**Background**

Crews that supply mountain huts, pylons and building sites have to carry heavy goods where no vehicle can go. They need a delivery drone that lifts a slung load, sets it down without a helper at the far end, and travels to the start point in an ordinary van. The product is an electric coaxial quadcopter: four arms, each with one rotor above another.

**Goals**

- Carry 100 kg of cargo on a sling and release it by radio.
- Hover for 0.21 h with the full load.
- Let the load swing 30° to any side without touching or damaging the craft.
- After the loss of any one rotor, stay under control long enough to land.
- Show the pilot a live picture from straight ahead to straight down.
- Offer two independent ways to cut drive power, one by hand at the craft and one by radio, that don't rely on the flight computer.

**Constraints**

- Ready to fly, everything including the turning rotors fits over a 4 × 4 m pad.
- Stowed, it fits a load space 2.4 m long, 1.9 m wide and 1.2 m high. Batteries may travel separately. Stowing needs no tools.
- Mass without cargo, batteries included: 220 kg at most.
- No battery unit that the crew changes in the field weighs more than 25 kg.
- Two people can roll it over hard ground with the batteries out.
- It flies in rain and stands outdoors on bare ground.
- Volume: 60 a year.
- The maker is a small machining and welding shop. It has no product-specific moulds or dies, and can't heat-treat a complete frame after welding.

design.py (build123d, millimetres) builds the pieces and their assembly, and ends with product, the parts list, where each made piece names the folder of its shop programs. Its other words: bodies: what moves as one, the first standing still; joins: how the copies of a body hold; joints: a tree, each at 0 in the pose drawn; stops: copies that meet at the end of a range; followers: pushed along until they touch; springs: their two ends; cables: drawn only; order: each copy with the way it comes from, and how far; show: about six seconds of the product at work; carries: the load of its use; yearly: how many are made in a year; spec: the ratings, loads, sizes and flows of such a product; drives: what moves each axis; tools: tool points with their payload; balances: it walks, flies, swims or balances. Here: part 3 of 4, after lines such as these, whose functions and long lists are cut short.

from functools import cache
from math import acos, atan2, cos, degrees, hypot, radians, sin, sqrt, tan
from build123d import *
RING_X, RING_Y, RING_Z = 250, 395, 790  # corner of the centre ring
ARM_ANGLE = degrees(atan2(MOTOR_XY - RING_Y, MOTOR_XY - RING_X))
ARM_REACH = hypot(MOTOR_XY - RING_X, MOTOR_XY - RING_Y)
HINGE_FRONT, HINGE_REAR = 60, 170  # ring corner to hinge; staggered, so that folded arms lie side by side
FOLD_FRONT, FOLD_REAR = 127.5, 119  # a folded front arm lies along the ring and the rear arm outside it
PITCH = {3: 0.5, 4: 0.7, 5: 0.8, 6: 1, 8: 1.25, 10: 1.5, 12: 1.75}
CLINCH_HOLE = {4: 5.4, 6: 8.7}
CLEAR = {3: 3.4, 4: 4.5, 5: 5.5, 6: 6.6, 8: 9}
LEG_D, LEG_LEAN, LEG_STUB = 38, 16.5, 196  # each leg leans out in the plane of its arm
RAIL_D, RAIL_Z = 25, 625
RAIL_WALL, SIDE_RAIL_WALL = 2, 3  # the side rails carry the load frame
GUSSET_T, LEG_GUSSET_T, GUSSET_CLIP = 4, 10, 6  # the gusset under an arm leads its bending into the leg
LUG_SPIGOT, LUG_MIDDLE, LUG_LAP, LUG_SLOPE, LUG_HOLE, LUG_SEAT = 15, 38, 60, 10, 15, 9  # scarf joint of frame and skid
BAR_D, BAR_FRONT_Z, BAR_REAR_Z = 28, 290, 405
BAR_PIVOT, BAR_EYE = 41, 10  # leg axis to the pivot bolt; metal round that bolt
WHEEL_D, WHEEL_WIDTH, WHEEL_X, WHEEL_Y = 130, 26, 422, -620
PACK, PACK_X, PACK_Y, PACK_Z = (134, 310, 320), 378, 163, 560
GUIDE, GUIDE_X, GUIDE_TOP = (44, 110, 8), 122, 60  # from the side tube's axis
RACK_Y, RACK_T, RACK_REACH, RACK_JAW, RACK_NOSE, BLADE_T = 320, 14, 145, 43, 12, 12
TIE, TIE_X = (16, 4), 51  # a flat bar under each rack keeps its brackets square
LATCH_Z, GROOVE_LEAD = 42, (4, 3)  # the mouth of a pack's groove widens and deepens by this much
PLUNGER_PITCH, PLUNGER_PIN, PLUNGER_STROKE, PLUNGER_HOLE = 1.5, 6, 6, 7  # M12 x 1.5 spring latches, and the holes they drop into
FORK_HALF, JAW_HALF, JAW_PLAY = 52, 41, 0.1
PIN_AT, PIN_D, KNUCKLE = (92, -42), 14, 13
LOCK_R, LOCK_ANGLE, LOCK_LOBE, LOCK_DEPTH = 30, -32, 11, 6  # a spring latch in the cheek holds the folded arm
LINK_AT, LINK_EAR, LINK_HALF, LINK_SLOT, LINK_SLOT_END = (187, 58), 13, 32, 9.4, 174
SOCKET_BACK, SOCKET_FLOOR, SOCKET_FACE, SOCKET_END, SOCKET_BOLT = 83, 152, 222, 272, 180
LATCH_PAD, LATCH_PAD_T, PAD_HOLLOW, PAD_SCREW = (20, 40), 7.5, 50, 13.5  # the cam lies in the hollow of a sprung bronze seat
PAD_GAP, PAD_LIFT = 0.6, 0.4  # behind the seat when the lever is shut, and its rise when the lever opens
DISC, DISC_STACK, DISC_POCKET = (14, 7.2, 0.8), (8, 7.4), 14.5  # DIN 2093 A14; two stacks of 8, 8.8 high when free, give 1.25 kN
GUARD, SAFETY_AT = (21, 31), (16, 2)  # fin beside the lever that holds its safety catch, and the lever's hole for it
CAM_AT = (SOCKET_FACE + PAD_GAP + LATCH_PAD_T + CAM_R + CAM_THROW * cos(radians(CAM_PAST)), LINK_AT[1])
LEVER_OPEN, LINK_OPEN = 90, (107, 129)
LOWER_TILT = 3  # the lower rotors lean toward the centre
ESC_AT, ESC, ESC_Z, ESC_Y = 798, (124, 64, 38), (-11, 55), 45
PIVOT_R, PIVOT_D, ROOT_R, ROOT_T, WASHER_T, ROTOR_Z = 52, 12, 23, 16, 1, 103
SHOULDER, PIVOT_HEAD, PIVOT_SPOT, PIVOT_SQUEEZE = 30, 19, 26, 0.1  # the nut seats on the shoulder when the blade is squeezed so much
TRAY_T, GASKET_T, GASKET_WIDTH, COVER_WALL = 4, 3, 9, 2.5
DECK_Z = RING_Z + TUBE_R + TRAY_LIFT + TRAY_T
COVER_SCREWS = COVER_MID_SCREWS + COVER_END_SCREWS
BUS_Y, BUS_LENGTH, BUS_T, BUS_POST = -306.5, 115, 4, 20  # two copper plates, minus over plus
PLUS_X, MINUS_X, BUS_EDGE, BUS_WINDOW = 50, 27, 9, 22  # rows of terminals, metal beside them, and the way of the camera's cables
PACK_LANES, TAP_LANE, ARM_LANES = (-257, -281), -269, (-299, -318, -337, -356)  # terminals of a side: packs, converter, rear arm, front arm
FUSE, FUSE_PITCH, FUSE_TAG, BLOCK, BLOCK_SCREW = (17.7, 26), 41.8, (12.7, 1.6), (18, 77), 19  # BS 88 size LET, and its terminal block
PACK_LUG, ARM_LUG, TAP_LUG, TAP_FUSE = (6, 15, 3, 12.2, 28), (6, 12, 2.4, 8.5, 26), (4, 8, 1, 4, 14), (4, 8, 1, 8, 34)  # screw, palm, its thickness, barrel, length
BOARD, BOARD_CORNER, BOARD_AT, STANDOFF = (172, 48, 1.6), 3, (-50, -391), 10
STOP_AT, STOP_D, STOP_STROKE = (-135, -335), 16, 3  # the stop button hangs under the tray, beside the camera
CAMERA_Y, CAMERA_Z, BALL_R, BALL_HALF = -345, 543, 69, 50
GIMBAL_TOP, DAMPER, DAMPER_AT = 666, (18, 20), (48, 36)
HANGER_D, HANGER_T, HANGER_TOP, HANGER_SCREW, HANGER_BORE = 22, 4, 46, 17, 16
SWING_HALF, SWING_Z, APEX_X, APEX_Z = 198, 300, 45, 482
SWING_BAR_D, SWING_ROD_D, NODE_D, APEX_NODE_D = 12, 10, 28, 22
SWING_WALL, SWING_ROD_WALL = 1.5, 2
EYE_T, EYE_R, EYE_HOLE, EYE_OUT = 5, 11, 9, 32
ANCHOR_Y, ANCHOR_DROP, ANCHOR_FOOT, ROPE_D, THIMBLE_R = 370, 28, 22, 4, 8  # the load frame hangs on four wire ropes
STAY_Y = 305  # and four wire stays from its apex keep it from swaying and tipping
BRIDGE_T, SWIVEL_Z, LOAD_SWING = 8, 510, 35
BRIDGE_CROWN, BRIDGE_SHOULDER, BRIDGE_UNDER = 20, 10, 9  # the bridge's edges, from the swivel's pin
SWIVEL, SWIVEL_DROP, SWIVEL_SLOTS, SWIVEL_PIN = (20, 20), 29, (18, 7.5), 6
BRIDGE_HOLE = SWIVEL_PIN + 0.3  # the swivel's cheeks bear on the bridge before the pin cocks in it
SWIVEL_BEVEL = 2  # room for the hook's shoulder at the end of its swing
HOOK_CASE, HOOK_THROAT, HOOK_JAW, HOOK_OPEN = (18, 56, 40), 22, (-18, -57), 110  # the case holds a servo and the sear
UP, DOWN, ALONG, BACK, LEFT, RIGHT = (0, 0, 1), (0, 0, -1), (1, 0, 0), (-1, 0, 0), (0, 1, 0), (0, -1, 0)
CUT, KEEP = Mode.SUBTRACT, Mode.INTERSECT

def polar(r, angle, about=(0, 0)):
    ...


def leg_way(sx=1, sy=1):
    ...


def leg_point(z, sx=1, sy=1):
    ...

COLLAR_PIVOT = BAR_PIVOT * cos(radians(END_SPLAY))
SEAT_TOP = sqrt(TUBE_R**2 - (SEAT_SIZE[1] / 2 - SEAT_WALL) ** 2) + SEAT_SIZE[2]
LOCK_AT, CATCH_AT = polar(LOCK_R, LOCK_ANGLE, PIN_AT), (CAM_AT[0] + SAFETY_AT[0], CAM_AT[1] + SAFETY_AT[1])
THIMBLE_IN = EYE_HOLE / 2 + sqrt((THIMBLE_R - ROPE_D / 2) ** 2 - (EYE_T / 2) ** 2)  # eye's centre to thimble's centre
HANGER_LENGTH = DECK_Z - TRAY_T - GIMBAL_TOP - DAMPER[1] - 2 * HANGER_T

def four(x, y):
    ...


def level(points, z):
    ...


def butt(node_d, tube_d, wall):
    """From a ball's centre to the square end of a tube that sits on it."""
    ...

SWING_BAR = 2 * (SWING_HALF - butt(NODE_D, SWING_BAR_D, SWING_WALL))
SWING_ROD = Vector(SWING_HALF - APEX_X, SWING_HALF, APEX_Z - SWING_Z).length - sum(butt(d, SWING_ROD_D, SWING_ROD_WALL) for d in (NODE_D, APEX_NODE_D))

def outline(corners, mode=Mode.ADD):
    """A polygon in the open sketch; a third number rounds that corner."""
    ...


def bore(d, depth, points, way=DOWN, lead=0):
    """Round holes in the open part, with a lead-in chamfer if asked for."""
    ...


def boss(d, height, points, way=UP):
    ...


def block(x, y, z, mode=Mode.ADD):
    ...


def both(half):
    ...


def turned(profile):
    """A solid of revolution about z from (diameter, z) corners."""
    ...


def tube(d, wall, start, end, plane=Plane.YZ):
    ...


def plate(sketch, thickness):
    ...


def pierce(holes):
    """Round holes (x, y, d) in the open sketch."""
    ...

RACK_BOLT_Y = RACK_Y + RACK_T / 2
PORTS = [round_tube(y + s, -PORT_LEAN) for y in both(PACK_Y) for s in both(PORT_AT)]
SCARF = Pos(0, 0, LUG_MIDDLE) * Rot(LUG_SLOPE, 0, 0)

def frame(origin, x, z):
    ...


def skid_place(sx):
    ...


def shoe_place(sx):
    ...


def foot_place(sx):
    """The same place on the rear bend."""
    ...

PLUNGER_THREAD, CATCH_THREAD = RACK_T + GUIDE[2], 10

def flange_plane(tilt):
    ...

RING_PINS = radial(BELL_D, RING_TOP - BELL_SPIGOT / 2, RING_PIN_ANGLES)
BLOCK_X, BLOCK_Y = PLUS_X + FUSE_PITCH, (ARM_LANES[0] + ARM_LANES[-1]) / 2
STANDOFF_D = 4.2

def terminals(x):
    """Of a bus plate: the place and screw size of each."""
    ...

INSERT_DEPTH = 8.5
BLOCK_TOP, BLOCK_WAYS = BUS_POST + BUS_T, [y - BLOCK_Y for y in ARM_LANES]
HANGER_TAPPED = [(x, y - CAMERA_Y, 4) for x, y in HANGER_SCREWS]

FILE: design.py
def make_hanger_flange():
    with BuildSketch() as flat:
        RectangleRounded(HANGER_TOP, HANGER_TOP - 8, 5)
        pierce([(0, 0, HANGER_BORE), *HANGER_TAPPED])
    return plate(flat.sketch, HANGER_T)


def make_hanger_tube():
    with BuildPart() as piece:
        tube(HANGER_D, RAIL_WALL, 0, HANGER_LENGTH)
    return piece.part


def damper_star():
    """An X that reaches the four dampers, in the open sketch."""
    x, y = DAMPER_AT
    for s in (1, -1):
        SlotCenterToCenter(2 * hypot(x, y), 24, rotation=s * degrees(atan2(y, x)))
    Circle(36)


def make_hanger_plate():
    with BuildSketch() as flat:
        damper_star()
        pierce([(0, 0, HANGER_BORE)] + [(x, y, CLEAR[4]) for x, y in four(*DAMPER_AT)])
    return plate(flat.sketch, HANGER_T)


def make_camera_damper():
    d, height = DAMPER
    with BuildPart() as piece:
        turned([(0, -6), (4, -6), (4, 0), (d, 0), (d, 3), (d - 4, height / 2), (d, height - 3), (d, height), (0, height)])
        bore(4, 7, [(0, 0, height)])
    return piece.part


GIMBAL_RISE, PAN_Z = GIMBAL_TOP - CAMERA_Z, 97


def make_gimbal_base():
    with BuildPart() as piece:
        with BuildSketch(Plane.XY.offset(GIMBAL_RISE)):
            damper_star()
        extrude(amount=-7)
        boss(76, GIMBAL_RISE - 7 - PAN_Z, [(0, 0, PAN_Z)])
        bore(30.2, 10, [(0, 0, PAN_Z)], UP)
        bore(4, 7, level(four(*DAMPER_AT), GIMBAL_RISE))
    return piece.part


def make_gimbal_yoke():
    with BuildPart() as piece:
        Sphere(BALL_R + 7)
        block(both(BALL_R), both(22), (0, PAN_Z), KEEP)
        with BuildSketch():
            Circle(BALL_R + 2)
            split(bisect_by=Plane.XZ)
        revolve(axis=Axis.X)
        boss(76, PAN_Z - 0.3 - 55, [(0, 0, 55)])
        boss(30, 10, [(0, 0, PAN_Z - 0.3)])
        with BuildSketch():
            Circle(BALL_R + 2.5)
            Rectangle(2 * BALL_HALF + 0.6, 3 * BALL_R, mode=KEEP)
            split(bisect_by=Plane.XZ)
        revolve(axis=Axis.X, mode=CUT)
        bore(24.2, 2 * BALL_HALF + 17, [(-BALL_HALF - 8.5, 0, 0)], ALONG)
    return piece.part


def make_camera_ball():
    face = 52
    with BuildPart() as piece:
        with BuildSketch():
            Circle(BALL_R + 1.5)
            Rectangle(2 * BALL_HALF, 3 * BALL_R, mode=KEEP)
            split(bisect_by=Plane.XZ, keep=Keep.BOTTOM)
        revolve(axis=Axis.X)
        boss(24, 2 * BALL_HALF + 16, [(-BALL_HALF - 8, 0, 0)], ALONG)
        for x, z, d, deep in ((0, 13, 44, face + 6), (-13, -33, 42, face - 10), (23, -31, 20, face - 4)):  # zoom, thermal and range windows
            bore(d, 30, [(x, -deep, z)], RIGHT)
            boss(d - 10, 2, [(x, -deep, z)], RIGHT)
    return piece.part


# ---------------------------------------------------------------- load frame and hook
def make_swing_bar():
    with BuildPart() as piece:
        tube(SWING_BAR_D, SWING_WALL, 0, SWING_BAR)
    return piece.part


def make_swing_rod():
    with BuildPart() as piece:
        tube(SWING_ROD_D, SWING_ROD_WALL, 0, SWING_ROD)
    return piece.part


def make_ball(d):
    with BuildPart() as piece:
        Sphere(d / 2)
    return piece.part


def eye(ball_d):
    """Origin in the centre of its ball."""
    with BuildSketch() as flat:
        with Locations((EYE_OUT, 0)):
            Circle(EYE_R)
        outline([(8, -6), polar(EYE_R, -100, (EYE_OUT, 0)), polar(EYE_R, 100, (EYE_OUT, 0)), (8, 6)])
        pierce([(0, 0, ball_d), (EYE_OUT, 0, EYE_HOLE)])
    return plate(flat.sketch, EYE_T)


def make_swing_eye():
    return eye(NODE_D)


def make_stay_eye():
    return eye(APEX_NODE_D)


def make_apex_bridge():
    """Origin on the swivel's pin."""
    low = APEX_Z - SWIVEL_Z
    with BuildSketch() as flat:
        half = [(APEX_X + 5, low), (APEX_X + 5, BRIDGE_SHOULDER, 14), (14, BRIDGE_CROWN, 20)]
        under = [(APEX_X - 8, low), (APEX_X - 8, -BRIDGE_UNDER, 6)]
        outline(half + [(-x, *rest) for x, *rest in half[::-1] + under] + under[::-1])
        pierce([(0, 0, BRIDGE_HOLE)] + [(x, low, APEX_NODE_D) for x in both(APEX_X)])
    return plate(flat.sketch, BRIDGE_T)


SWIVEL_UPPER, SWIVEL_LOWER, SWIVEL_EDGE = BRIDGE_T + 0.5, 8.4, 7

def make_swivel():
    """Two forks at right angles."""
    x, y = SWIVEL[0] / 2, SWIVEL[1] / 2
    with BuildPart() as piece:
        block(both(x), both(y), (-SWIVEL_DROP - SWIVEL_EDGE, SWIVEL_EDGE))
        chamfer(piece.edges().filter_by(Axis.X).group_by(Axis.Z)[0], SWIVEL_BEVEL)
        block(both(x), both(SWIVEL_UPPER / 2), (-SWIVEL_SLOTS[0], SWIVEL_EDGE), CUT)
        block(both(SWIVEL_LOWER / 2), both(y), (-SWIVEL_DROP - SWIVEL_EDGE, SWIVEL_SLOTS[1] - SWIVEL_DROP), CUT)
        bore(SWIVEL_PIN, 2 * y, [(0, y, 0)], RIGHT)
        bore(SWIVEL_PIN, 2 * x, [(x, 0, -SWIVEL_DROP)], BACK)
    return piece.part


def make_swivel_pin():
    """ISO 7379 6 x 20, M5."""
    with BuildPart() as piece:
        turned([(0, 4.5), (9.4, 4.5), (10, 4.2), (10, 0), (SWIVEL_PIN - 0.03, 0), (SWIVEL_PIN - 0.03, -SWIVEL[0]), (5, -SWIVEL[0]), *shank(5, SWIVEL[0] + 9.5)])
        hex_socket(3, 4.5, 2.5)
    return piece.part


HOOK_SHOULDER = 10.35  # the swivel meets it at the end of its swing


def make_hook_body():
    """The jaw turns in one leg of its throat; a sear in the other holds the jaw's tip."""
    (thick, length, low), (y, z) = HOOK_CASE, HOOK_JAW
    with BuildPart() as piece:
        with BuildSketch(Plane.YZ):
            Circle(6.5)
            outline([(-6.5, 0), (-6.5, -16), (6.5, -16), (6.5, 0)])
        extrude(amount=4, both=True)
        with BuildSketch(Plane.YZ):
            outline([(-length / 2, -HOOK_SHOULDER, 6), (-length / 2, -low, 3), (length / 2, -low, 3), (length / 2, -HOOK_SHOULDER, 6)])
        extrude(amount=thick / 2, both=True)
        with BuildSketch(Plane.YZ):
            with Locations(*[(u, 0) for u in both(y)]):
                outline([(HOOK_THROAT / 2 + y, -low), (HOOK_THROAT / 2 + y, z - 6, 5), (-HOOK_THROAT / 2 - y, z - 6, 5), (-HOOK_THROAT / 2 - y, -low)])
        extrude(amount=7, both=True)
        block(both(3.7), both(length / 2), (z - 7, z + 5.2), CUT)
        bore(SWIVEL_PIN + 0.2, 8, [(4, 0, 0)], BACK)
        bore(6.1, 14, [(7, y, z)], BACK)
    return piece.part


def make_hook_jaw():
    """A straight bar without a lip, so that a ring slides off."""
    with BuildPart() as piece:
        with BuildSketch(Plane.YZ):
            Circle(5)
            outline([(0, -5), (4 - 2 * HOOK_JAW[0], -5, 4), (4 - 2 * HOOK_JAW[0], 5, 1), (0, 5)])
        extrude(amount=3.5, both=True)
        boss(6, 14, [(-7, 0, 0)], ALONG)
    return piece.part


def make_rope(length):
    """Along x, with a thimble eye and a ferrule at each end."""
    with BuildPart() as piece:
        with Locations((0, 0, 0), (length, 0, 0)):
            Torus(THIMBLE_R, ROPE_D / 2, rotation=(90, 0, 0))
        boss(ROPE_D - 0.2, length - 2 * THIMBLE_R, [(THIMBLE_R, 0, 0)], ALONG)
        boss(2 * ROPE_D, 14, [(THIMBLE_R + 4, 0, 0), (length - THIMBLE_R - 18, 0, 0)], ALONG)
    return piece.part


# ---------------------------------------------------------------- standard parts
KEY = {3: 2.5, 4: 3, 5: 4, 6: 5, 8: 6}


def hex_socket(key, top, depth):
    with BuildSketch(Plane.XY.offset(top)) as socket:
        RegularPolygon(key / 2, 6, major_radius=False)
    extrude(socket.sketch, -depth, mode=CUT)


def shank(d, length):
    return [(d, 0.5 - length), (d - 1, -length), (0, -length)]


@cache
def cap_screw(d, length):
    head = {3: 5.5, 4: 7, 5: 8.5, 6: 10, 8: 13}[d]
    with BuildPart() as piece:
        turned([(0, d), (head - d / 6, d), (head, 0.9 * d), (head, 0), (d, 0), *shank(d, length)])
        hex_socket(KEY[d], d, 0.55 * d)
    return piece.part


@cache
def button_screw(d, length):
    head, height = {4: (7.6, 2.2), 5: (9.5, 2.75), 6: (10.5, 3.3)}[d]
    with BuildPart() as piece:
        turned([(0, height), (0.8 * d, height), (0.9 * head, 0.4 * height), (head, 0.15 * height), (head, 0), (d, 0), *shank(d, length)])
        hex_socket(KEY[d - 1], height, 0.6 * height)
    return piece.part


@cache
def sunk_screw(d, length):
    with BuildPart() as piece:
        turned([(0, 0), (2.24 * d, 0), (d, -0.62 * d), *shank(d, length)])
        hex_socket(KEY[d - 1], 0, 0.4 * d)
    return piece.part


@cache
def lock_nut(d):
    """ISO 7040."""
    flats, metal, height = {5: (8, 4.7, 6.2), 8: (13, 6.8, 9.2), 10: (16, 8.4, 11.4)}[d]
    with BuildPart() as piece:
        with BuildSketch():
            RegularPolygon(flats / 2, 6, major_radius=False)
        extrude(amount=metal)
        boss(0.94 * flats, height, [(0, 0, 0)])
        bore(d, height, [(0, 0, 0)], UP)
    return piece.part


@cache
def clinch_nut(d):
    """Its shank stands 0.9 deep in the sheet under z = 0."""
    body, height = {4: (7.9, 2), 6: (11, 4)}[d]
    with BuildPart() as piece:
        turned([(d, -0.9), (CLINCH_HOLE[d], -0.9), (CLINCH_HOLE[d], 0), (body, 0), (body, height), (d, height)])
    return piece.part


@cache
def terminal_screw(d, length):
    """A cap screw with a captive conical spring washer, drawn pressed flat under its head."""
    with BuildPart() as piece:
        boss(*{4: (8, 1), 6: (14, 2)}[d], [(0, 0, 0)])
        with Locations((0, 0, {4: 1, 6: 2}[d])):
            add(cap_screw(d, length))
    return piece.part


def spring_pin(d, length):
    """ISO 8750, as it sits in its hole."""
    with BuildPart() as piece:
        turned([(0.6 * d, 0), (0.9 * d, 0), (d, 0.2 * d), (d, length - 0.2 * d), (0.9 * d, length), (0.6 * d, length)])
    return piece.part


def e_clip(groove):
    """DIN 6799."""
    with BuildPart() as piece:
        with BuildSketch():
            Circle(groove)
            Circle(groove / 2, mode=CUT)
            mouth = [(0, 0.42 * groove), (0.45 * groove, 0.42 * groove), (1.1 * groove, 0.66 * groove)]
            outline([(x, -y) for x, y in mouth] + mouth[::-1], CUT)
        extrude(amount={7: 0.9, 10: 1.2}[groove])
    return piece.part


def standoff():
    with BuildPart() as piece:
        tube(STANDOFF_D, (STANDOFF_D - 3) / 2, 0, STANDOFF, Plane.XY)
    return piece.part


# ---------------------------------------------------------------- places
SIDES = (1, -1)  # left, right
CORNERS = [(1, -1), (-1, -1), (1, 1), (-1, 1)]
ARMS = ["front left", "front right", "rear left", "rear right"]
FLIP = Rot(180, 0, 0)


def facing(point, way):
    """The place of a screw whose head bears at that point and looks that way."""
    return Location(Plane(point, z_dir=way))


def on(places, *locals_):
    return [place * local for place in places for local in locals_]


def mid_plane(origin, x, toward, thickness=GUSSET_T):
    """The place of a plate in the plane of two directions, centred on it."""
    return frame(origin, x, Vector(x).cross(Vector(toward))) * Pos(0, 0, -thickness / 2)


CORNER = [Vector(sx * RING_X, sy * RING_Y, RING_Z) for sx, sy in CORNERS]
ARM_WAY = [Vector(sx * cos(radians(ARM_ANGLE)), sy * sin(radians(ARM_ANGLE)), 0) for sx, sy in CORNERS]
ARM = [frame(p, way, UP) for p, way in zip(CORNER, ARM_WAY)]
STUB = [frame(p, way, (0, 0, sx * sy)) for p, way, (sx, sy) in zip(CORNER, ARM_WAY, CORNERS)]  # +y toward the latch
HINGE = [place * Pos(HINGE_FRONT if sy < 0 else HINGE_REAR, 0, 0) for place, (_, sy) in zip(STUB, CORNERS)]
HINGE_PIN = [place * Pos(*PIN_AT) * (Pos() if sx * sy > 0 else FLIP) for place, (sx, sy) in zip(HINGE, CORNERS)]  # +z up
TUBE = [frame(p, way, (0, 0, sx)) for p, way, (sx, _) in zip(CORNER, ARM_WAY, CORNERS)]  # +y to the rear
SADDLE = [frame((place * Pos(ESC_AT, 0, 0)).position, Plane(place).y_dir, Plane(place).y_dir.cross(Vector(UP))) for place in TUBE]
MOUNT = on(ARM, Pos(ARM_REACH, 0, 0))
MOTOR = on(MOUNT, Location(flange_plane(0)), FLIP * Location(flange_plane(LOWER_TILT)))  # upper, lower on each arm
BLADE_ROOT = [Rot(0, 0, a) * Pos(PIVOT_R, 0, ROTOR_Z) for a in (0, 180)]
DARK_ROTORS, WHITE_ROTORS = [0, 1, 3, 4, 5, 7], [2, 6]  # the upper propellers of the right side are white
LEG = [frame(p, leg_way(*s), leg_way(*s).cross(way)) for p, way, s in zip(CORNER, ARM_WAY, CORNERS)]
SKID_OUT = [Plane(skid_place(sx)).z_dir * -sx for sx, _ in CORNERS]
LAP = [frame(p + leg_way(*s) * LEG_STUB, out.cross(leg_way(*s)), leg_way(*s)) for p, out, s in zip(CORNER, SKID_OUT, CORNERS)]
LUG = on(LAP, Pos(), Pos(0, 0, 2 * LUG_MIDDLE) * FLIP)
END_DOWN = {sy: Vector(0, leg_way(1, sy).Y, leg_way().Z).normalized() for sy in (-1, 1)}
END_OUT = {sy: Vector(sy, 0, 0).cross(END_DOWN[sy]) for sy in (-1, 1)}
SIDE_DOWN = {sx: Vector(leg_way(sx).X, 0, leg_way().Z).normalized() for sx in SIDES}
BAR_Z = {-1: BAR_FRONT_Z, 1: BAR_REAR_Z}
BAR_END = [frame(leg_point(BAR_Z[sy], sx, sy) - Vector(sx * BAR_PIVOT, 0, 0), END_OUT[sy].cross(Vector(-sx, 0, 0)), (-sx, 0, 0)) for sx, sy in CORNERS]
COLLAR = [frame(end.position, END_OUT[sy].cross(leg_way(sx, sy)) * (sx * sy), leg_way(sx, sy) * (sx * sy)) * Pos(-COLLAR_PIVOT, 0, 0) for end, (sx, sy) in zip(BAR_END, CORNERS)]
CROSSBAR = {sy: frame((0, leg_point(BAR_Z[sy], 1, sy).Y, BAR_Z[sy]), ALONG, END_OUT[sy]) for sy in (-1, 1)}
AXLE = [facing((sx * WHEEL_X, WHEEL_Y, WHEEL_D / 2), (sx, 0, 0)) for sx in SIDES]
SEAT = [frame((sx * RING_X, sy * PACK_Y, RING_Z + SEAT_TOP), (0, sx, 0), UP) for sx, sy in CORNERS]  # turned with their packs
BATTERY = [frame((sx * PACK_X, sy * PACK_Y, PACK_Z), (sx, 0, 0), UP) for sx, sy in CORNERS]
BRACKET = [frame((sx * RING_X, sy * RACK_BOLT_Y, RING_Z), (sx, 0, 0), (0, -sx, 0)) for sx, sy in CORNERS]
DIVIDER = [frame((sx * RING_X, 0, RING_Z), (sx, 0, 0), (0, -sx, 0)) for sx in SIDES]
GUIDE_AT = [frame((sx * (RING_X + GUIDE_X), sy * y, RING_Z), (-s * sy, 0, 0), (0, s * sy, 0)) for sx, sy in CORNERS for y, s in ((RACK_Y, -1), (BLADE_T / 2, 1))]
PLUNGER = [frame((sx * (RING_X + GUIDE_X), sy * (RACK_Y + RACK_T), RING_Z + LATCH_Z), UP, (0, sy, 0)) for sx, sy in CORNERS]
TIE_AT = [frame((sx * (RING_X + TIE_X), 0, RING_Z - RACK_JAW - TIE[1]), LEFT, UP) for sx in SIDES]
SIDE_TUBE = [frame((sx * RING_X, 0, RING_Z), (0, -sx, 0), UP) for sx in SIDES]
CAP_SIDE = Rot(0, 180, 0)
NODE = [Vector(sx * SWING_HALF, sy * SWING_HALF, SWING_Z) for sx, sy in CORNERS]
APEX = {sx: Vector(sx * APEX_X, 0, APEX_Z) for sx in SIDES}


def rigging(ball, y):
    """A wire from a ball to the side rail at y: the places of its anchor and of its eye, and its length between the thimbles."""
    rail_point = Vector(leg_point(RAIL_Z, 1 if ball.X > 0 else -1).X, y, RAIL_Z)
    rise = Vector(rail_point.X - ball.X, 0, RAIL_Z - ball.Z).normalized()
    span = rail_point - rise * ANCHOR_DROP - ball
    return mid_plane(rail_point, LEFT, rise, EYE_T), mid_plane(ball, span.normalized(), rise, 0), span.length - EYE_OUT - 2 * THIMBLE_IN


ROPE_ANCHOR, ROPE, (ROPE_LENGTH, *_) = zip(*[rigging(ball, sy * ANCHOR_Y) for ball, (_, sy) in zip(NODE, CORNERS)])
STAY_ANCHOR, STAY, (STAY_LENGTH, *_) = zip(*[rigging(APEX[sx], sy * STAY_Y) for sx, sy in CORNERS])
CAMERA = Pos(0, CAMERA_Y, CAMERA_Z)
HOOK = Pos(0, 0, SWIVEL_Z - SWIVEL_DROP)
PLUS_Z = DECK_Z + BUS_POST + BUS_T
MINUS_Z = PLUS_Z + BUS_POST + BUS_T
BOARD_Z = DECK_Z - TRAY_T + STANDOFF
STOP = facing((*STOP_AT, DECK_Z - TRAY_T), DOWN)
FOLD_LOCK = on(HINGE, Pos(*LOCK_AT, FORK_HALF) * Rot(0, 0, LOCK_ANGLE + 90))  # each bevel faces what shuts on it
SAFETY_CATCH = on(HINGE, Pos(*CATCH_AT, GUARD[1]) * Rot(0, 0, 90))
PAD = on(HINGE, frame((SOCKET_FACE + PAD_GAP, LINK_AT[1], 0), LEFT, ALONG))
LATCH_PIN = [place * Pos(*LINK_AT) * (Pos() if sx * sy > 0 else FLIP) for place, (sx, sy) in zip(HINGE, CORNERS)]  # +z up
SWIVEL_PINS = [facing((0, -SWIVEL[1] / 2, SWIVEL_Z), RIGHT), HOOK * facing((-SWIVEL[0] / 2, 0, 0), BACK)]


def outward(x, lanes, z):
    """The places of lugs or fuses on both sides of the nose bay."""
    return [Pos(sx * x, y, z) * Rot(0, 0, 90 - 90 * sx) for sx in SIDES for y in lanes]


FUSE_AT = outward(PLUS_X, ARM_LANES, PLUS_Z)
PACK_LUG_AT = outward(PLUS_X, PACK_LANES, PLUS_Z) + outward(MINUS_X, PACK_LANES, MINUS_Z)
ARM_LUG_AT = outward(BLOCK_X, ARM_LANES, PLUS_Z + FUSE_TAG[1]) + outward(MINUS_X, ARM_LANES, MINUS_Z)
TAP_FUSE_AT, TAP_LUG_AT = outward(PLUS_X, [TAP_LANE], PLUS_Z), outward(MINUS_X, [TAP_LANE], MINUS_Z)
TERMINAL_AT = on(FUSE_AT, Pos(0, 0, FUSE_TAG[1])) + on(PACK_LUG_AT, Pos(0, 0, PACK_LUG[2])) + on(ARM_LUG_AT, Pos(0, 0, ARM_LUG[2]))
CLINCH_AT = {size: [facing((u, y, z - BUS_T), DOWN) for x, z in ((PLUS_X, PLUS_Z), (MINUS_X, MINUS_Z)) for u, y, d in terminals(x) if d == size] for size in (4, 6)}


def strut(a, b, tube_d, wall):
    way = (b - a).normalized()
    return frame(a + way * butt(NODE_D, tube_d, wall), way, way.cross(Vector(UP)))


def copies(piece, places):
    return [place * piece for place in places]


def standing(points, z, way=UP):
    return [facing((x, y, z), way) for x, y in points]


# ---------------------------------------------------------------- product
YEARLY = 60
FRAME_COAT, HINGE_COAT, CLAMP_COAT, MOTOR_COAT, STEEL = "#cdbcab paint", "#454b6b anodised", "#9a9cb8 anodised", "#41413d anodised", "stainless steel"
AL, HARD_AL, SHEET_AL = "aluminium 6061-T6", "aluminium 7075-T6", "aluminium 5052-H32"


def made(material, finish, *names):
    return {name: {"folder": name.lower().replace(" ", "_"), "material": material, "finish": finish} for name in names}


def standard(size, *names):
    return {name: {"bought": size} for name in names}


def unit(name, finish, material, grams, **more):
    return {"bought": name, "finish": finish, "material": material, "grams": grams, **more}


def thread(male, d, start, end, pitch=None):
    return {"male": male, "d": d, "pitch": pitch or PITCH[d], "from": list(start), "to": list(end)}


def n(piece, *numbers):
    """Names of copies, counted from 0."""
    return [f"{piece}-{k + 1}" for k in numbers]


def one(piece, number=0):
    return n(piece, number)[0]


def each(piece, unit_number, count):
    """The copies that belong to one arm, motor or side."""
    return n(piece, *range(unit_number * count, (unit_number + 1) * count))


def every(piece, count):
    return each(piece, 0, count)


def of_arm(piece, k):
    """A piece that differs between the front and the rear arms."""
    return one(("Front " if k < 2 else "Rear ") + piece, k % 2)


def propeller(part, m):
    return one(f"White {part}", WHITE_ROTORS.index(m)) if m in WHITE_ROTORS else one(f"Propeller {part}", DARK_ROTORS.index(m))


def blades(m):
    return each("Lower blade", m // 2, 2) if m % 2 else each("White blade" if m in WHITE_ROTORS else "Upper blade", m // 4, 2)


def at(place, *point):
    return [round(v, 3) for v in (place * Pos(*point)).position]


def way(place, *direction):
    return [round(v, 5) for v in (place * Pos(*direction)).position - place.position]


def put(names, towards, travel):
    return {"put": [names] if isinstance(names, str) else names, "from": [round(v, 5) for v in towards], "travel": travel}


def group(name, first, *steps):
    return {"group": name, "steps": [{"put": [first] if isinstance(first, str) else first}, *steps]}


def side_tube_of(k):
    return one("Left side tube" if k % 2 == 0 else "Right side tube")


def end_tube_of(k):
    return one("Front tube" if k < 2 else "Rear tube")


def wheel_clamp_of(s):
    return one("Right wheel clamp" if s else "Left wheel clamp")


def battery(k):
    return [one(f"Battery {part}", k) for part in ("case", "base", "lid", "grip")]


def mount_of(m):
    return one("Lower mount" if m % 2 else "Upper mount", m // 2)


def rotor_name(m):
    return f"{ARMS[m // 2]} {'lower' if m % 2 else 'upper'} rotor"


PACK_NAME = "lithium battery pack 28S 103.6 V 34 Ah 3.5 kWh, 300 A, 450 A for 30 s, IP54, with BMS, thermistors, pre-charge, 400 A fuse, power switch and stop input"
GIMBAL_NAME = "two-axis ball camera gimbal 12 V 15 W, 1080p over Ethernet, direct-drive motors with magnetic encoders"
HOOK_NAME = "electric cargo release hook 300 kg, with a sear on the jaw's tip, 12 V wing servo geared 2:1"
WHEEL_NAME = "wheel 130 x 26, rubber tyre, two sealed ball bearings on a sleeve"
STATOR_NAME = "frameless outrunner motor stator 150 x 32, 36 slots, wound for 32 rpm/V, 118 V 120 A, 300 A peak, with thermistor"
PLUNGER_NAME = "spring latch M12 x 1.5, bevelled 6 mm pin, stroke 6, with knob and rest position, thread "
CONNECTOR_NAME = "keyed circular connector with bayonet ring, IP67, 4 contacts 120 V 150 A, 300 A peak, and 6 signal pins"
STOP_NAME = "latching mushroom stop button for a 16 mm hole, two opening contacts, IP65"
BLADE_NAME = "folding carbon propeller blade 64 x 23 in, "
PIECES = {
    **made(AL, FRAME_COAT, "Left side tube", "Right side tube", "Front tube", "Rear tube", "Front stub", "Rear stub", "Leg stub", "Post",
           "End rail", "Side rail", "Front side gusset", "Rear side gusset", "Front end gusset", "Rear end gusset", "Front leg gusset", "Rear leg gusset",
           "Ring gusset", "End arch", "Side arch", "Post arch", "Socket seat", "Rope anchor", "Leg lug", "Skid", "Front crossbar", "Rear crossbar",
           "Hanger flange", "Hanger tube", "Hanger plate"),
    **made(AL, CLAMP_COAT, "Leg collar", "Bar end", "Divider cap", "Controller saddle", "Controller cap"),
    **made(AL, HINGE_COAT, "Left wheel clamp", "Right wheel clamp", "Skid foot", "Rack bracket", "Rack divider", "Rack tie"),
    **made(AL, "aluminium", "Wheel fork", "Bearing spacer"),
    **made(AL, MOTOR_COAT, "Motor base", "Bell cap"),
    **made(HARD_AL, HINGE_COAT, "Hinge fork", "Front socket", "Rear socket"),
    **made(HARD_AL, CLAMP_COAT, "Upper mount", "Lower mount", "Front lever", "Rear lever"),
    **made(HARD_AL, "#26283c anodised", "Propeller hub", "Propeller cap"),
    "White hub": {"folder": "propeller_hub", "material": HARD_AL, "finish": "#e8e8ee anodised"},
    "White cap": {"folder": "propeller_cap", "material": HARD_AL, "finish": "#e8e8ee anodised"},
    **made(SHEET_AL, "aluminium", "Avionics tray"),
    **made("stainless steel 303", STEEL, "Barrel nut", "Swivel"),
    **made("stainless steel 420", STEEL, "Hinge pin"),
    **made("stainless steel 304", STEEL, "Swing bar", "Swing rod", "Swing eye", "Stay eye", "Apex bridge"),
    **made("alloy steel 42CrMo4", "zinc steel", "Motor shaft"),
    **made("mild steel S235", "#41413d paint", "Rotor ring"),
    **made("phosphor bronze", "bronze", "Hinge bush", "Latch pad"),
    **made("acetal (POM)", "black plastic", "Battery guide"),
    **made("copper", "tin", "Busbar", "Minus busbar"),
    **made("PA12", "#1c8cf0 paint", "Nose cover"),
    **made("foam", "black rubber", "Cover gasket", "Damping pad"),
    **made("FR4", "green", "Hub board"),
    **standard("ISO4762 M3x6", "Module screw"), **standard("ISO4762 M3x8", "Board screw"), **standard("ISO4762 M4x10", "Cover screw"),
    **standard("ISO4762 M4x12", "Socket screw"), **standard("ISO4762 M5x16", "Collar screw", "Divider screw"),
    **standard("ISO4762 M5x20", "Tube screw", "Saddle screw"),
    **standard("ISO4762 M5x30", "Controller screw"), **standard("ISO4762 M5x40", "Bar screw"),
    **standard("ISO4762 M6x20", "Motor screw"), **standard("ISO4762 M6x25", "Mount screw"), **standard("ISO4762 M6x30", "Sleeve screw"),
    **standard("ISO4762 M6x55", "Hub screw", "Wheel clamp bolt", "Foot bolt"), **standard("ISO4762 M6x80", "Rack bolt"), **standard("ISO4762 M8x25", "Leg screw"),
    **standard("ISO4762 M8x40", "Bar bolt"), **standard("ISO4762 M8x50", "Axle bolt"), **standard("ISO4762 M8x80", "Stub bolt"),
    **standard("ISO7380 M4x8", "Hanger screw"), **standard("ISO7380 M4x10", "Damper screw", "Block screw"), **standard("ISO7380 M4x12", "Tray screw"),
    **standard("ISO7380 M5x10", "Insulator screw", "Busbar screw"), **standard("ISO7380 M5x16", "Tie screw"), **standard("ISO7380 M6x16", "Fork screw"),
    **standard("ISO10642 M4x12", "Bell screw"), **standard("ISO10642 M5x16", "Guide screw"), **standard("ISO10642 M6x80", "Tube bolt"),
    **standard("ISO7040 M5", "Swivel nut"), **standard("ISO7040 M8", "Axle nut"), **standard("ISO7040 M10", "Blade nut"),
    **standard("CLINCH M4", "Tap nut"), **standard("CLINCH M6", "Terminal nut"), **standard("DIN6799 7", "Latch clip"),
    **standard("DIN6799 10", "Pin clip"), **standard("STANDOFF M3x10", "Board standoff"), **standard("BEARING 6005", "Bearing outer", "Bearing inner"),
    "Latch pin": unit("clevis pin 8 x 68 with head and clip groove", STEEL, "stainless steel", 29),
    "Pad screw": unit("shoulder screw DIN 923 M5 x 12", STEEL, "stainless steel", 6, threads=[thread(True, 5, (0, 0, 0), (0, 0, -7))]),
    "Latch spring": unit("stack of 8 disc springs DIN 2093 A14, free length 8.8, 450 N/mm", STEEL, "stainless spring steel", 6),
    "Ring pin": unit("coiled spring pin ISO 8750 3 x 8", STEEL, "stainless steel", 0.3),
    "Clock pin": unit("coiled spring pin ISO 8750 4 x 10", STEEL, "stainless steel", 0.6),
    "Swivel pin": unit("shoulder screw ISO 7379 6 x 20 M5", STEEL, "stainless steel", 9, threads=[thread(True, 5, (0, 0, -SWIVEL[0]), (0, 0, -SWIVEL[0] - 9.5))]),
    "Clamp washer": unit("rubber washer 6.6 x 18 x 1.5", "black rubber", "rubber EPDM", 0.4),
    "Tray spacer": unit("spacer 4.5 x 10 x 3", "aluminium", "aluminium", 0.5),
    "Port plug": unit("blanking grommet for a 16 mm hole", "black rubber", "rubber EPDM", 2),
    "Wheel": unit(WHEEL_NAME, "black rubber", "rubber", 290),
    "Wheel sleeve": unit(WHEEL_NAME, STEEL, "steel", 14),
    "Plunger body": unit(f"{PLUNGER_NAME}{PLUNGER_THREAD}", STEEL, "stainless steel", 20, threads=[thread(True, 12, (0, 0, 0), (0, 0, -PLUNGER_THREAD), PLUNGER_PITCH)]),
    "Plunger pin": unit(f"{PLUNGER_NAME}{PLUNGER_THREAD}", "#26283c plastic", "stainless steel", 14),
    "Catch body": unit(f"{PLUNGER_NAME}{CATCH_THREAD}", STEEL, "stainless steel", 12, threads=[thread(True, 12, (0, 0, 0), (0, 0, -CATCH_THREAD), PLUNGER_PITCH)]),
    "Catch pin": unit(f"{PLUNGER_NAME}{CATCH_THREAD}", "#26283c plastic", "stainless steel", 11),
    "Battery socket": unit("finger-safe keyed blade socket 120 V 300 A, 450 A for 30 s, contacts floating 2 mm, with CAN and stop pins", "#6d7088 plastic", "PA6-GF30 V0", 220),
    "Arm socket": unit(CONNECTOR_NAME, "black plastic", "PA6-GF30 V0", 110),
    "Arm plug": unit(CONNECTOR_NAME, "#e07818 plastic", "PA6-GF30 V0", 100),
    "Battery case": unit(PACK_NAME, "#4f4884 paint", "aluminium", 18400),
    "Battery base": unit(PACK_NAME, "#1f7a2c plastic", "PC-ABS V0", 400),
    "Battery lid": unit(PACK_NAME, "#dcdce4 plastic", "PC-ABS V0", 1100),
    "Battery grip": unit(PACK_NAME, "#15162a plastic", "TPE", 100),
    "Swing bolt": unit("eye bolt DIN 444 B M8x65", STEEL, "stainless steel", 37, threads=[thread(True, 8, (43, 0, 0), (65, 0, 0))]),
    "Front arm tube": unit("roll-wrapped carbon tube 65 x 59 x 776, ground h8, cut to drawing", "#161616 plastic", "carbon fibre", 680),
    "Rear arm tube": unit("roll-wrapped carbon tube 65 x 59 x 666, ground h8, cut to drawing", "#161616 plastic", "carbon fibre", 580),
    "Arm light": unit("LED position light 12 V 2 W for a 59 mm bore, smoked lens, IP67", "#2a2a2e plastic", "PC", 25),
    "Speed controller": unit("field-oriented speed controller 120 V 120 A, 300 A peak, IP67, CAN and PWM, with flying leads", "#2b2b36 paint", "aluminium", 620),
    "Stator core": unit(STATOR_NAME, "#5d7a5a paint", "electrical steel", 1290),
    "Stator winding": unit(STATOR_NAME, "copper", "copper", 1000),
    "Magnet ring": unit("frameless outrunner motor rotor, 42 magnets N45SH, 158 x 32", "nickel", "NdFeB", 330),
    "Circlip": unit("circlip DIN 471 25 x 1.2", "blackened steel", "spring steel", 2, flexible=True),
    "Blade bolt": unit("shoulder screw ISO 7379 12 x 30 M10", "blackened steel", "steel", 52, threads=[thread(True, 10, (0, 0, -SHOULDER), (0, 0, -SHOULDER - 16))]),
    "Blade washer": unit("steel-backed PTFE thrust washer 12 x 40 x 1", "#5a5a58 plastic", "steel", 8),
    "Upper blade": unit(BLADE_NAME + "clockwise", "#4a4a48 plastic", "carbon fibre", 400),
    "White blade": unit(BLADE_NAME + "clockwise", "white paint", "carbon fibre", 400),
    "Lower blade": unit(BLADE_NAME + "anticlockwise", "#4a4a48 plastic", "carbon fibre", 400),
    "Bus insulator": unit("standoff insulator 20 mm, M5 inserts, 600 V", "#a0281e plastic", "PBT-GF30 V0", 12,
                          threads=[thread(False, 5, (0, 0, 0), (0, 0, INSERT_DEPTH)), thread(False, 5, (0, 0, BUS_POST), (0, 0, BUS_POST - INSERT_DEPTH))]),
    "Terminal block": unit("barrier terminal block, 4 ways M6, 600 V 250 A", "black plastic", "PBT-GF30 V0", 70,
                           threads=[thread(False, 6, (0, y, BLOCK_TOP), (0, y, BLOCK_TOP - 11)) for y in BLOCK_WAYS]
                           + [thread(False, 4, (0, y, 0), (0, y, INSERT_DEPTH)) for y in both(BLOCK_SCREW)]),
    "Arm fuse": unit("bolted fuse BS 88 LET, 180 A, 150 V DC", "#e8e4d8 plastic", "ceramic", 25),
    "Converter fuse": unit("in-line fuse 3 A, 150 V DC, on a ring lug M4", "#c0281e plastic", "PA6", 5),
    "Cable lug": unit("tubular ring lug M6, 35 mm2", "tin", "copper", 14),
    "Arm lug": unit("tubular ring lug M6, 16 mm2", "tin", "copper", 7),
    "Converter lug": unit("ring lug M4, 1.5 mm2", "tin", "copper", 1),
    "Terminal screw": unit("cap screw M6 x 14 with captive conical spring washer, DIN 6900-5", "zinc steel", "steel", 7, threads=[thread(True, 6, (0, 0, 0), (0, 0, -12))]),
    "Tap screw": unit("cap screw M4 x 10 with captive conical spring washer, DIN 6900-5", "zinc steel", "steel", 2, threads=[thread(True, 4, (0, 0, 0), (0, 0, -9))]),
    "Stop button": unit(STOP_NAME, "#e8c020 plastic", "PA6", 12, threads=[thread(True, STOP_D, (0, 0, 0), (0, 0, -12), 1)]),
    "Stop cap": unit(STOP_NAME, "#c0281e plastic", "PA6", 5),
    "Stop nut": unit("panel nut M16 x 1", "black plastic", "PA6", 1, threads=[thread(False, STOP_D, (0, 0, 0), (0, 0, 4), 1)]),
    "Stop receiver": unit("flight termination receiver 868 MHz, 12 V 1 W, two channels, with inner antenna and backup cell", "#c05a1e paint", "ABS", 60),
    "Harness grommet": unit("oval sleeve grommet 72 x 28 x 13", "black rubber", "rubber EPDM", 5),
    "Camera grommet": unit("cable grommet 16 x 8", "black rubber", "rubber EPDM", 1),
    "Flight controller": unit("flight controller 12 V 6 W with three IMUs, barometer, compass, dual CAN and two power inputs", "#8c8f96 paint", "aluminium", 120),
    "Converter": unit("step-down converter 60-130 V to 12 V 8 A, current limited", "black paint", "aluminium", 90),
    "Radio": unit("control and video radio 2.4 GHz, 12 V 8 W, serial and Ethernet", "#33363c paint", "aluminium", 70),
    "Satellite antenna": unit("RTK GNSS helix antenna and receiver 5 V 0.5 W, CAN in and out, with moving-base heading", "black plastic", "ASA", 30),
    "Radio antenna": unit("puck antenna 2.4 GHz, 2 x 2 MIMO", "white plastic", "ASA", 85),
    "Camera damper": unit("rubber vibration mount 18 x 20, M4 stud and socket", "#14403e rubber", "rubber", 9,
                          threads=[thread(True, 4, (0, 0, 0), (0, 0, -6)), thread(False, 4, (0, 0, DAMPER[1]), (0, 0, DAMPER[1] - 7))]),
    "Gimbal base": unit(GIMBAL_NAME, "#175a58 paint", "aluminium", 300, threads=[thread(False, 4, (x, y, GIMBAL_RISE), (x, y, GIMBAL_RISE - 7)) for x, y in four(*DAMPER_AT)]),
    "Gimbal yoke": unit(GIMBAL_NAME, "#175a58 paint", "aluminium", 380),
    "Camera ball": unit(GIMBAL_NAME, "#1b8580 paint", "aluminium", 720),
    "Corner ball": unit("solid weld ball 28", STEEL, "stainless steel 304", 91),
    "Apex ball": unit("solid weld ball 22", STEEL, "stainless steel 304", 44),
    "Wire rope": unit("stainless wire rope 4 mm 7 x 19, with swaged thimble eyes", STEEL, "stainless steel 316", 34),
    "Wire stay": unit("stainless wire rope 4 mm 7 x 19, with swaged thimble eyes", STEEL, "stainless steel 316", 38),
    "Hook body": unit(HOOK_NAME, "#55565e paint", "steel", 230),
    "Hook jaw": unit(HOOK_NAME, STEEL, "steel", 26),
}

BODIES, JOINS, JOINTS, STOPS, FOLLOWERS, SPRINGS, DRIVES, ORDER = {"frame": []}, [], [], [], [], [], [], []


def join(kind, name, *others):
    JOINS.extend([name, other, kind] for other in others)


def joint(name, kind, parent, moves, place, axis=UP, **more):
    """A joint through the origin of place; it moves a body of its own name."""
    BODIES[name] = moves
    JOINTS.append({"name": name, "type": kind, "on": parent, "moves": name, "at": at(place), "axis": way(place, *axis), **more})


# Every screw in metal is set with medium threadlocker; the terminal screws go in dry, on their spring washers.
# Frame: TIG welded in a jig and powder coated as one
ORDER.append({"put": [side_tube_of(0)]})
ORDER += [put(name, UP, 80) for name in (end_tube_of(0), end_tube_of(2), side_tube_of(1))]
ORDER += [put([of_arm("stub", k) for k in range(4)], UP, 80), put(every("Leg stub", 4), DOWN, 40)]
for e, sy in enumerate((-1, 1)):
    ORDER += [put(one("Post", e), END_DOWN[sy], 40), put(one("End rail", e), END_DOWN[sy], 120)]
    join("weld", one("Post", e), end_tube_of(2 * e), one("End rail", e))
ORDER += [put(one("Side rail", s), SIDE_DOWN[sx], 140) for s, sx in enumerate(SIDES)]
for k, (sx, sy) in enumerate(CORNERS):
    stub, leg, side, end = of_arm("stub", k), one("Leg stub", k), side_tube_of(k), end_tube_of(k)
    end_rail, side_rail, upper_lug = one("End rail", k // 2), one("Side rail", k % 2), one("Leg lug", 2 * k)
    join("weld", stub, side, end)
    join("weld", side, end)
    join("weld", leg, stub, side, end, end_rail, side_rail, upper_lug)
    ORDER.append(put(upper_lug, leg_way(sx, sy), 30))
    for name, seams, towards in (
        (of_arm("leg gusset", k), (stub, leg), ARM_WAY[k] - Vector(UP)),
        (one("End arch", k), (end, leg, end_rail), END_OUT[sy]),
        (one("Post arch", k), (end, one("Post", k // 2), end_rail), END_OUT[sy]),
        (one("Side arch", k), (side, leg, side_rail), SKID_OUT[k]),
        (of_arm("side gusset", k), (stub, side), UP),
        (of_arm("end gusset", k), (stub, end), UP),
        (one("Ring gusset", k), (side, end), UP),
        (one("Socket seat", k), (side,), UP),
        (one("Rope anchor", k), (side_rail,), DOWN),
        (one("Rope anchor", k + 4), (side_rail,), DOWN),
    ):
        join("weld", name, *seams)
        ORDER.append(put(name, Vector(towards).normalized(), 30))

for k in range(4):
    hinge_up = way(HINGE[k], *UP)
    ORDER += [put([one("Arm socket", k), one("Arm plug", k)], ARM_WAY[k], 20), put(one("Hinge fork", k), ARM_WAY[k], 100),
              put(one("Stub bolt", k), hinge_up, 260), put(each("Sleeve screw", k, 2), hinge_up, 70)]
for place, name, tube_name in zip(on(SIDE_TUBE, *PORTS), every("Port plug", 8), [side_tube_of(s) for s in (0, 1) for _ in PORTS]):
    ORDER.append(put(name, way(place, *UP), 10))
    join("press", name, tube_name)

# Landing gear. The seams of the lugs are dressed flush, so that the collars pass
for s, sx in enumerate(SIDES):
    skid, clamp, wheel = one("Skid", s), wheel_clamp_of(s), f"{'right' if s else 'left'} wheel"
    join("weld", skid, *n("Leg lug", 2 * s + 1, 2 * s + 5))
    ORDER += [group(f"skid {s + 1}", skid, *[put(one("Leg lug", 2 * k + 1), -leg_way(*CORNERS[k]), 30) for k in (s, s + 2)],
                    *[put(one("Leg collar", k), -leg_way(*CORNERS[k]), 360) for k in (s, s + 2)]),
              put(f"@skid {s + 1}", (SKID_OUT[s] + SIDE_DOWN[sx]).normalized(), 90),
              *[put(one("Leg screw", j), way(LUG[j] * SCARF, *RIGHT), 40) for j in (2 * s, 2 * s + 1, 2 * s + 4, 2 * s + 5)],
              group(f"wheel clamp {s + 1}", clamp, put(each("Clamp washer", s, 4), way(shoe_place(sx), *BACK), 25)),
              put(f"@wheel clamp {s + 1}", way(shoe_place(sx), *ALONG), 50), put(each("Wheel clamp bolt", s, 2), way(shoe_place(sx), *UP), 65),
              put(one("Wheel fork", s), RIGHT, 20), put(each("Fork screw", s, 2), RIGHT, 30),
              put([one("Wheel", s), one("Wheel sleeve", s)], RIGHT, 100), put(one("Axle bolt", s), (sx, 0, 0), 60), put(one("Axle nut", s), (-sx, 0, 0), 20)]
    join("glue", clamp, *each("Clamp washer", s, 4))
    foot, foot_washers = one("Skid foot", s), each("Clamp washer", s + 2, 4)
    ORDER += [group(f"foot {s + 1}", foot, put(foot_washers, way(foot_place(sx), *BACK), 25)),
              put(f"@foot {s + 1}", way(foot_place(sx), *ALONG), 50), put(each("Foot bolt", s, 2), way(foot_place(sx), *UP), 65)]
    join("glue", foot, *foot_washers)
    joint(wheel, "hinge", "frame", [one("Wheel", s)], AXLE[s])
for e, sy in enumerate((-1, 1)):
    bar, ends = one("Rear crossbar" if e else "Front crossbar"), (2 * e, 2 * e + 1)
    ORDER += [group(f"crossbar {e + 1}", bar, *[put(one("Bar end", k), (CORNERS[k][0], 0, 0), 30) for k in ends], put(n("Bar screw", *ends), END_OUT[sy], 50)),
              put(f"@crossbar {e + 1}", END_DOWN[sy], 110), put(n("Bar bolt", *ends), END_OUT[sy], 50)]
    for k in ends:
        join("clamp", one("Leg collar", k), one("Skid", k % 2))
        ORDER.append(put(each("Collar screw", k, 2), way(COLLAR[k], *LEFT), 25))

# Battery racks
for s, sx in enumerate(SIDES):
    ORDER += [put(one("Rack divider", s), (sx, 0, 0), 50), put(one("Divider cap", s), (-sx, 0, 0), 50), put(each("Divider screw", s, 4), (-sx, 0, 0), 120)]
    join("clamp", one("Rack divider", s), side_tube_of(s))
    join("clamp", one("Divider cap", s), side_tube_of(s))
for k, (sx, sy) in enumerate(CORNERS):
    pack, latch, plunger = f"{ARMS[k]} battery", f"{ARMS[k]} battery latch", [one("Plunger body", k), one("Plunger pin", k)]
    ORDER += [put(one("Rack bracket", k), (sx, 0, 0), 60), put(one("Rack bolt", k), DOWN, 85)]
    for g, towards in ((2 * k, (0, -sy, 0)), (2 * k + 1, (0, sy, 0))):
        ORDER += [put(one("Battery guide", g), towards, 15), put(each("Guide screw", g, 2), towards, 25)]
    ORDER += [put(one("Battery socket", k), UP, 30), put(each("Socket screw", k, 4), UP, 50)]
    joint(latch, "slide", "frame", plunger[1:], PLUNGER[k], range=[0, PLUNGER_STROKE], holds_by=plunger)
    joint(pack, "slide", "frame", battery(k), BATTERY[k], range=[0, 480], comes_out=True, after={latch: PLUNGER_STROKE}, holds_by=[battery(k)[0], plunger[1]])
    join("glue", battery(k)[0], *battery(k)[1:3])  # the pack comes screwed and sealed by its maker
    join("glue", *battery(k)[2:])
    STOPS.append({"joint": pack, "at": 0, "between": [one("Battery case", k), one("Battery guide", 2 * k)]})
ORDER += [put(every("Rack tie", 2), DOWN, 10), put(every("Tie screw", 6), DOWN, 20)]


def stowed(k, turn):
    """An arm ready to fold: its catches pulled, its latch open, and its blades side by side toward the hinge (90) or away from it (-90)."""
    pose = {f"{ARMS[k]} safety catch": PLUNGER_STROKE, f"{ARMS[k]} fold lock": PLUNGER_STROKE, f"{ARMS[k]} swing bolt": 60, f"{ARMS[k]} latch": LEVER_OPEN}
    for rotor in map(rotor_name, (2 * k, 2 * k + 1)):
        pose |= {rotor: turn, rotor.replace("rotor", "blade 1"): -90, rotor.replace("rotor", "blade 2"): 90}
    return pose


# Arms, each built and wired on the bench, pinned into its fork and plugged in while it is folded.
# They fold one side at a time, with that side's packs out, the front arm first.
for k, (sx, sy) in enumerate(CORNERS):
    arm, bolt, lever = f"{ARMS[k]} arm", f"{ARMS[k]} swing bolt", f"{ARMS[k]} latch"
    fork, socket, arm_tube_, out = one("Hinge fork", k), of_arm("socket", k), of_arm("arm tube", k), ARM_WAY[k]
    hinge_up, rear, motors = way(HINGE[k], *UP), way(TUBE[k], *LEFT), (2 * k, 2 * k + 1)
    forward, pad, pad_screws, discs = [-v for v in rear], one("Latch pad", k), each("Pad screw", k, 2), each("Latch spring", k, 2)
    seat, catch, lock = f"{ARMS[k]} latch seat", f"{ARMS[k]} safety catch", f"{ARMS[k]} fold lock"
    catch_parts, lock_parts = [[one("Catch body", j), one("Catch pin", j)] for j in (k, k + 4)]
    steps = [put(one("Hinge bush", 2 * k), DOWN, 25), put(one("Hinge bush", 2 * k + 1), UP, 25),
             put(discs, out, 65), put(pad, out, 55), put(pad_screws, -out, 20), put(arm_tube_, out, 130),
             put(one("Tube bolt", k), hinge_up, 85), put(each("Tube screw", k, 2), way(HINGE[k], *RIGHT), 30), put(one("Arm light", k), out, 25),
             put(one("Controller saddle", k), rear, 50), put(one("Controller cap", k), forward, 50), put(each("Saddle screw", k, 4), forward, 30),
             put(each("Speed controller", k, 2), rear, 20), put(each("Controller screw", k, 4), rear, 50),
             group(f"lower mount {k + 1}", one("Lower mount", k), put(one("Clock pin", k), UP, 20)), put(f"@lower mount {k + 1}", DOWN, 50),
             put(one("Upper mount", k), UP, 50), put(each("Mount screw", k, 4), UP, 100)]
    join("press", socket, *each("Hinge bush", k, 2))
    join("press", one("Clock pin", k), one("Lower mount", k))
    join("snap", one("Latch clip", k), one("Latch pin", k))
    join("clamp", fork, of_arm("stub", k))
    join("clamp", arm_tube_, socket, one("Controller saddle", k), one("Controller cap", k), *map(mount_of, motors))
    join("glue", one("Arm light", k), arm_tube_)
    join("snap", one("Pin clip", k), one("Hinge pin", k))
    fold, folded = FOLD_FRONT if k < 2 else FOLD_REAR, {f"{ARMS[j]} battery": 480 for j in (k % 2, k % 2 + 2)}
    folded |= stowed(k, 90) if k < 2 else stowed(k, -90) | stowed(k - 2, -90) | {f"{ARMS[k - 2]} arm": FOLD_FRONT}
    carried = [socket, *discs, catch_parts[0], arm_tube_, *[one(p, k) for p in ("Tube bolt", "Arm light", "Controller saddle", "Controller cap", "Upper mount", "Lower mount", "Clock pin")],
               *[c for p, count in (("Hinge bush", 2), ("Tube screw", 2), ("Saddle screw", 4), ("Speed controller", 2), ("Controller screw", 4), ("Mount screw", 4),
                                    ("Motor base", 2), ("Stator core", 2), ("Stator winding", 2), ("Bearing outer", 4), ("Motor screw", 8)) for c in each(p, k, count)]]
    joint(arm, "hinge", "frame", carried, HINGE[k] * Pos(*PIN_AT), DOWN, range=[0, fold], after=folded,
          holds_by=[of_arm("lever", k), pad])  # the latch holds it spread, the fold lock folded
    joint(bolt, "hinge", "frame", [one("Swing bolt", k), one("Barrel nut", k)], HINGE[k] * Pos(*LINK_AT), range=[0, LINK_OPEN[k // 2]],
          after={catch: PLUNGER_STROKE, lever: LEVER_OPEN}, holds_by=[of_arm("lever", k), pad])
    joint(lever, "hinge", bolt, [of_arm("lever", k)], HINGE[k] * Pos(*CAM_AT), range=[0, LEVER_OPEN], after={catch: PLUNGER_STROKE}, holds_by=[of_arm("lever", k), pad])
    joint(seat, "slide", arm, [pad, *pad_screws], PAD[k], range=[-PAD_GAP, PAD_LIFT])
    joint(catch, "slide", arm, catch_parts[1:], SAFETY_CATCH[k], range=[0, PLUNGER_STROKE], holds_by=catch_parts)
    joint(lock, "slide", "frame", lock_parts[1:], FOLD_LOCK[k], range=[0, PLUNGER_STROKE], holds_by=lock_parts)
    FOLLOWERS.append({"joint": seat, "between": [pad, of_arm("lever", k)], "toward": 1})
    SPRINGS += [{"copy": stack, "from": [arm, at(PAD[k], 0, y, -DISC_STACK[1])], "to": [seat, at(PAD[k], 0, y, 0)]} for stack, y in zip(discs, both(PAD_SCREW))]
    STOPS += [{"joint": seat, "at": end, "between": [meets, socket]} for end, meets in ((-PAD_GAP, pad), (PAD_LIFT, pad_screws[0]))]
    STOPS += [{"joint": arm, "at": end, "between": [socket, fork]} for end in (0, fold)]
    STOPS += [{"joint": lever, "at": end, "between": [of_arm("lever", k), meets]} for end, meets in ((0, arm_tube_), (LEVER_OPEN, one("Swing bolt", k)))]
    for m in motors:
        rotor, base, shaft, axis = rotor_name(m), one("Motor base", m), one("Motor shaft", m), way(MOTOR[m], *UP)
        inward = [-v for v in axis]
        outers, inners = each("Bearing outer", m, 2), each("Bearing inner", m, 2)
        ring_pins = each("Ring pin", m, len(RING_PINS))
        steps += [group(f"motor {m + 1}", base, put([outers[0], inners[0]], inward, 25), put(one("Bearing spacer", m), axis, 45), put([outers[1], inners[1]], axis, 20),
                        put([one("Stator core", m), one("Stator winding", m)], axis, 45),
                        group(f"bell {m + 1}", one("Rotor ring", m), put(one("Magnet ring", m), axis, 45), put(one("Bell cap", m), axis, 15),
                              *[put(pin, way(MOTOR[m], *-Vector(to_axis)), 10) for pin, (_, to_axis) in zip(ring_pins, RING_PINS)],
                              put(shaft, inward, 65), put(each("Bell screw", m, 2), axis, 15)),
                        put(f"@bell {m + 1}", axis, 70), put(one("Circlip", m), inward, 15)),  # the shaft is in its bearing before the magnets meet the stator
                  put(f"@motor {m + 1}", axis, 20), put(each("Motor screw", m, 4), axis, 90)]
        join("press", one("Rotor ring", m), *ring_pins)
        join("press", base, *outers)
        join("press", shaft, *inners)
        join("glue", one("Stator core", m), base)
        join("snap", one("Circlip", m), shaft)
        join("glue", one("Magnet ring", m), one("Rotor ring", m))
        join("glue", one("Bell cap", m), one("Rotor ring", m))  # retaining compound
        turning = [shaft, *inners, propeller("hub", m), propeller("cap", m), *[one(p, m) for p in ("Circlip", "Bearing spacer", "Bell cap", "Rotor ring", "Magnet ring")],
                   *ring_pins, *each("Bell screw", m, 2), *each("Hub screw", m, 4), *each("Blade bolt", m, 2), *each("Blade nut", m, 2), *each("Blade washer", m, 4)]
        joint(rotor, "hinge", arm, turning, MOTOR[m], DOWN)  # seen from its own side, every rotor turns clockwise
        DRIVES.append({"joint": rotor, "by": [one("Stator core", m), one("Magnet ring", m)], "rated": 35, "peak": 90, "speed": 17400, "brake": False})
        for b, root in enumerate(BLADE_ROOT):
            name = rotor.replace("rotor", f"blade {b + 1}")
            joint(name, "hinge", rotor, [blades(m)[b]], MOTOR[m] * root, range=[-90, 90], holds_by=[one("Blade washer", 4 * m + 2 * b + 1), blades(m)[b]])
    ORDER += [group(arm, socket, *steps), put(f"@{arm}", out, 150), put(one("Hinge pin", k), UP, 115), put(one("Pin clip", k), way(HINGE_PIN[k], *BACK), 20),
              group(lever, of_arm("lever", k), put(one("Barrel nut", k), UP, 45), put(one("Swing bolt", k), -out, 20)),
              {"put": [f"@{lever}"], "path": [way(HINGE[k], 2, 0, 0), way(HINGE[k], 0, 45, 0)]},
              put(one("Latch pin", k), UP, 75), put(one("Latch clip", k), way(LATCH_PIN[k], *BACK), 15), put(catch_parts, hinge_up, 35), put(lock_parts, hinge_up, 25)]

# Nose bay and camera
JOINS += [[name, "Avionics tray-1", "press"] for name in every("Board standoff", 6)]
join("weld", "Hanger tube-1", "Hanger flange-1", "Hanger plate-1")
join("glue", "Damping pad-1", "Avionics tray-1", "Flight controller-1")
join("glue", "Avionics tray-1", "Cover gasket-1", *every("Harness grommet", 4), "Camera grommet-1")
join("glue", "Hanger plate-1", "Camera grommet-2")
join("glue", "Nose cover-1", "Radio antenna-1", *every("Satellite antenna", 2))
BUSBARS = [("Busbar-1", each("Terminal nut", 0, 12) + each("Tap nut", 0, 2)), ("Minus busbar-1", each("Terminal nut", 1, 12) + each("Tap nut", 1, 2))]
for name, nuts in BUSBARS:
    join("press", name, *nuts)
ORDER += [
    put(every("Tray spacer", 6), UP, 10),
    group("tray", "Avionics tray-1", put(every("Board standoff", 6), DOWN, 15), put(every("Bus insulator", 4), UP, 10), put(every("Insulator screw", 4), DOWN, 15),
          put(every("Terminal block", 2), UP, 10), put(every("Block screw", 4), DOWN, 15), put(["Stop button-1", "Stop cap-1"], DOWN, 30), put("Stop nut-1", UP, 25)),
    put("@tray", UP, 40), put(every("Tray screw", 6), UP, 20), put(every("Harness grommet", 4), UP, 20),
    group("camera", "Hanger tube-1", put("Hanger flange-1", UP, 10), put("Hanger plate-1", DOWN, 10), put("Camera grommet-2", DOWN, 15),
          group("gimbal", ["Gimbal base-1", "Gimbal yoke-1", "Camera ball-1"], put(every("Camera damper", 4), UP, 15)),
          put("@gimbal", DOWN, 20), put(every("Damper screw", 4), UP, 20)),
    put("@camera", (0, 0.8, -0.6), 80), put(every("Hanger screw", 4), UP, 20), put("Camera grommet-1", UP, 15),
    group("plus plate", "Busbar-1", put(BUSBARS[0][1], DOWN, 10), put(n("Bus insulator", 4, 5), UP, 10), put(n("Insulator screw", 4, 5), DOWN, 15)),
    put("@plus plate", UP, 25), put(every("Busbar screw", 4), UP, 20), put(every("Arm fuse", 8), UP, 20),
    put([*every("Cable lug", 4), *every("Arm lug", 8), *every("Converter fuse", 2)], UP, 20),
    put([*every("Terminal screw", 12), *n("Terminal screw", *range(16, 24)), *every("Tap screw", 2)], UP, 20),
    group("minus plate", "Minus busbar-1", put(BUSBARS[1][1], DOWN, 10)), put("@minus plate", UP, 20), put(n("Busbar screw", 4, 5), UP, 20),
    put([*each("Cable lug", 1, 4), *each("Arm lug", 1, 8), *every("Converter lug", 2)], UP, 20),
    put([*n("Terminal screw", *range(12, 16), *range(24, 32)), *each("Tap screw", 1, 2)], UP, 20),
    put("Hub board-1", UP, 20), put(every("Board screw", 6), UP, 20), put("Damping pad-1", UP, 20), put("Flight controller-1", UP, 20),
    put([*every("Converter", 2), "Radio-1", "Stop receiver-1"], UP, 20), put(every("Module screw", 8), UP, 25), put("Cover gasket-1", UP, 70),
    group("cover", "Nose cover-1", put("Radio antenna-1", DOWN, 130),
          *[{"put": [one("Satellite antenna", s)], "path": [[0, 0, -61], [-30 * sx, 0, 0], [0, 0, -70]]} for s, sx in enumerate(SIDES)]),
    put("@cover", UP, 70), put(every("Cover screw", len(COVER_SCREWS)), UP, 130)]
joint("stop button", "slide", "frame", ["Stop cap-1"], STOP, DOWN, range=[0, STOP_STROKE], holds_by=["Stop button-1", "Stop cap-1"])
joint("camera pan", "hinge", "frame", ["Gimbal yoke-1"], CAMERA, range=[-150, 150])
joint("camera tilt", "hinge", "camera pan", ["Camera ball-1"], CAMERA, ALONG, range=[-30, 90])
DRIVES += [{"joint": "camera pan", "by": ["Gimbal base-1", "Gimbal yoke-1"], "rated": 0.25, "peak": 0.5, "speed": 100},
           {"joint": "camera tilt", "by": ["Gimbal yoke-1", "Camera ball-1"], "rated": 0.25, "peak": 0.5, "speed": 100}]

# Load frame: TIG welded; the hook swings both ways under its apex.
# Four ropes carry it and four stays hold its apex, so that it stands fast in the airframe through the load's whole swing
for j, ends in enumerate(((0, 1), (2, 3), (0, 2), (1, 3))):
    join("weld", one("Swing bar", j), *n("Corner ball", *ends))
for k in range(4):
    join("weld", one("Swing rod", k), one("Corner ball", k), one("Apex ball", k % 2))
    join("weld", one("Swing eye", k), one("Corner ball", k))
    join("linked", one("Wire rope", k), one("Swing eye", k), one("Rope anchor", k))
    join("weld", one("Stay eye", k), one("Apex ball", k % 2))
    join("linked", one("Wire stay", k), one("Stay eye", k), one("Rope anchor", k + 4))
join("weld", "Apex bridge-1", *every("Apex ball", 2))
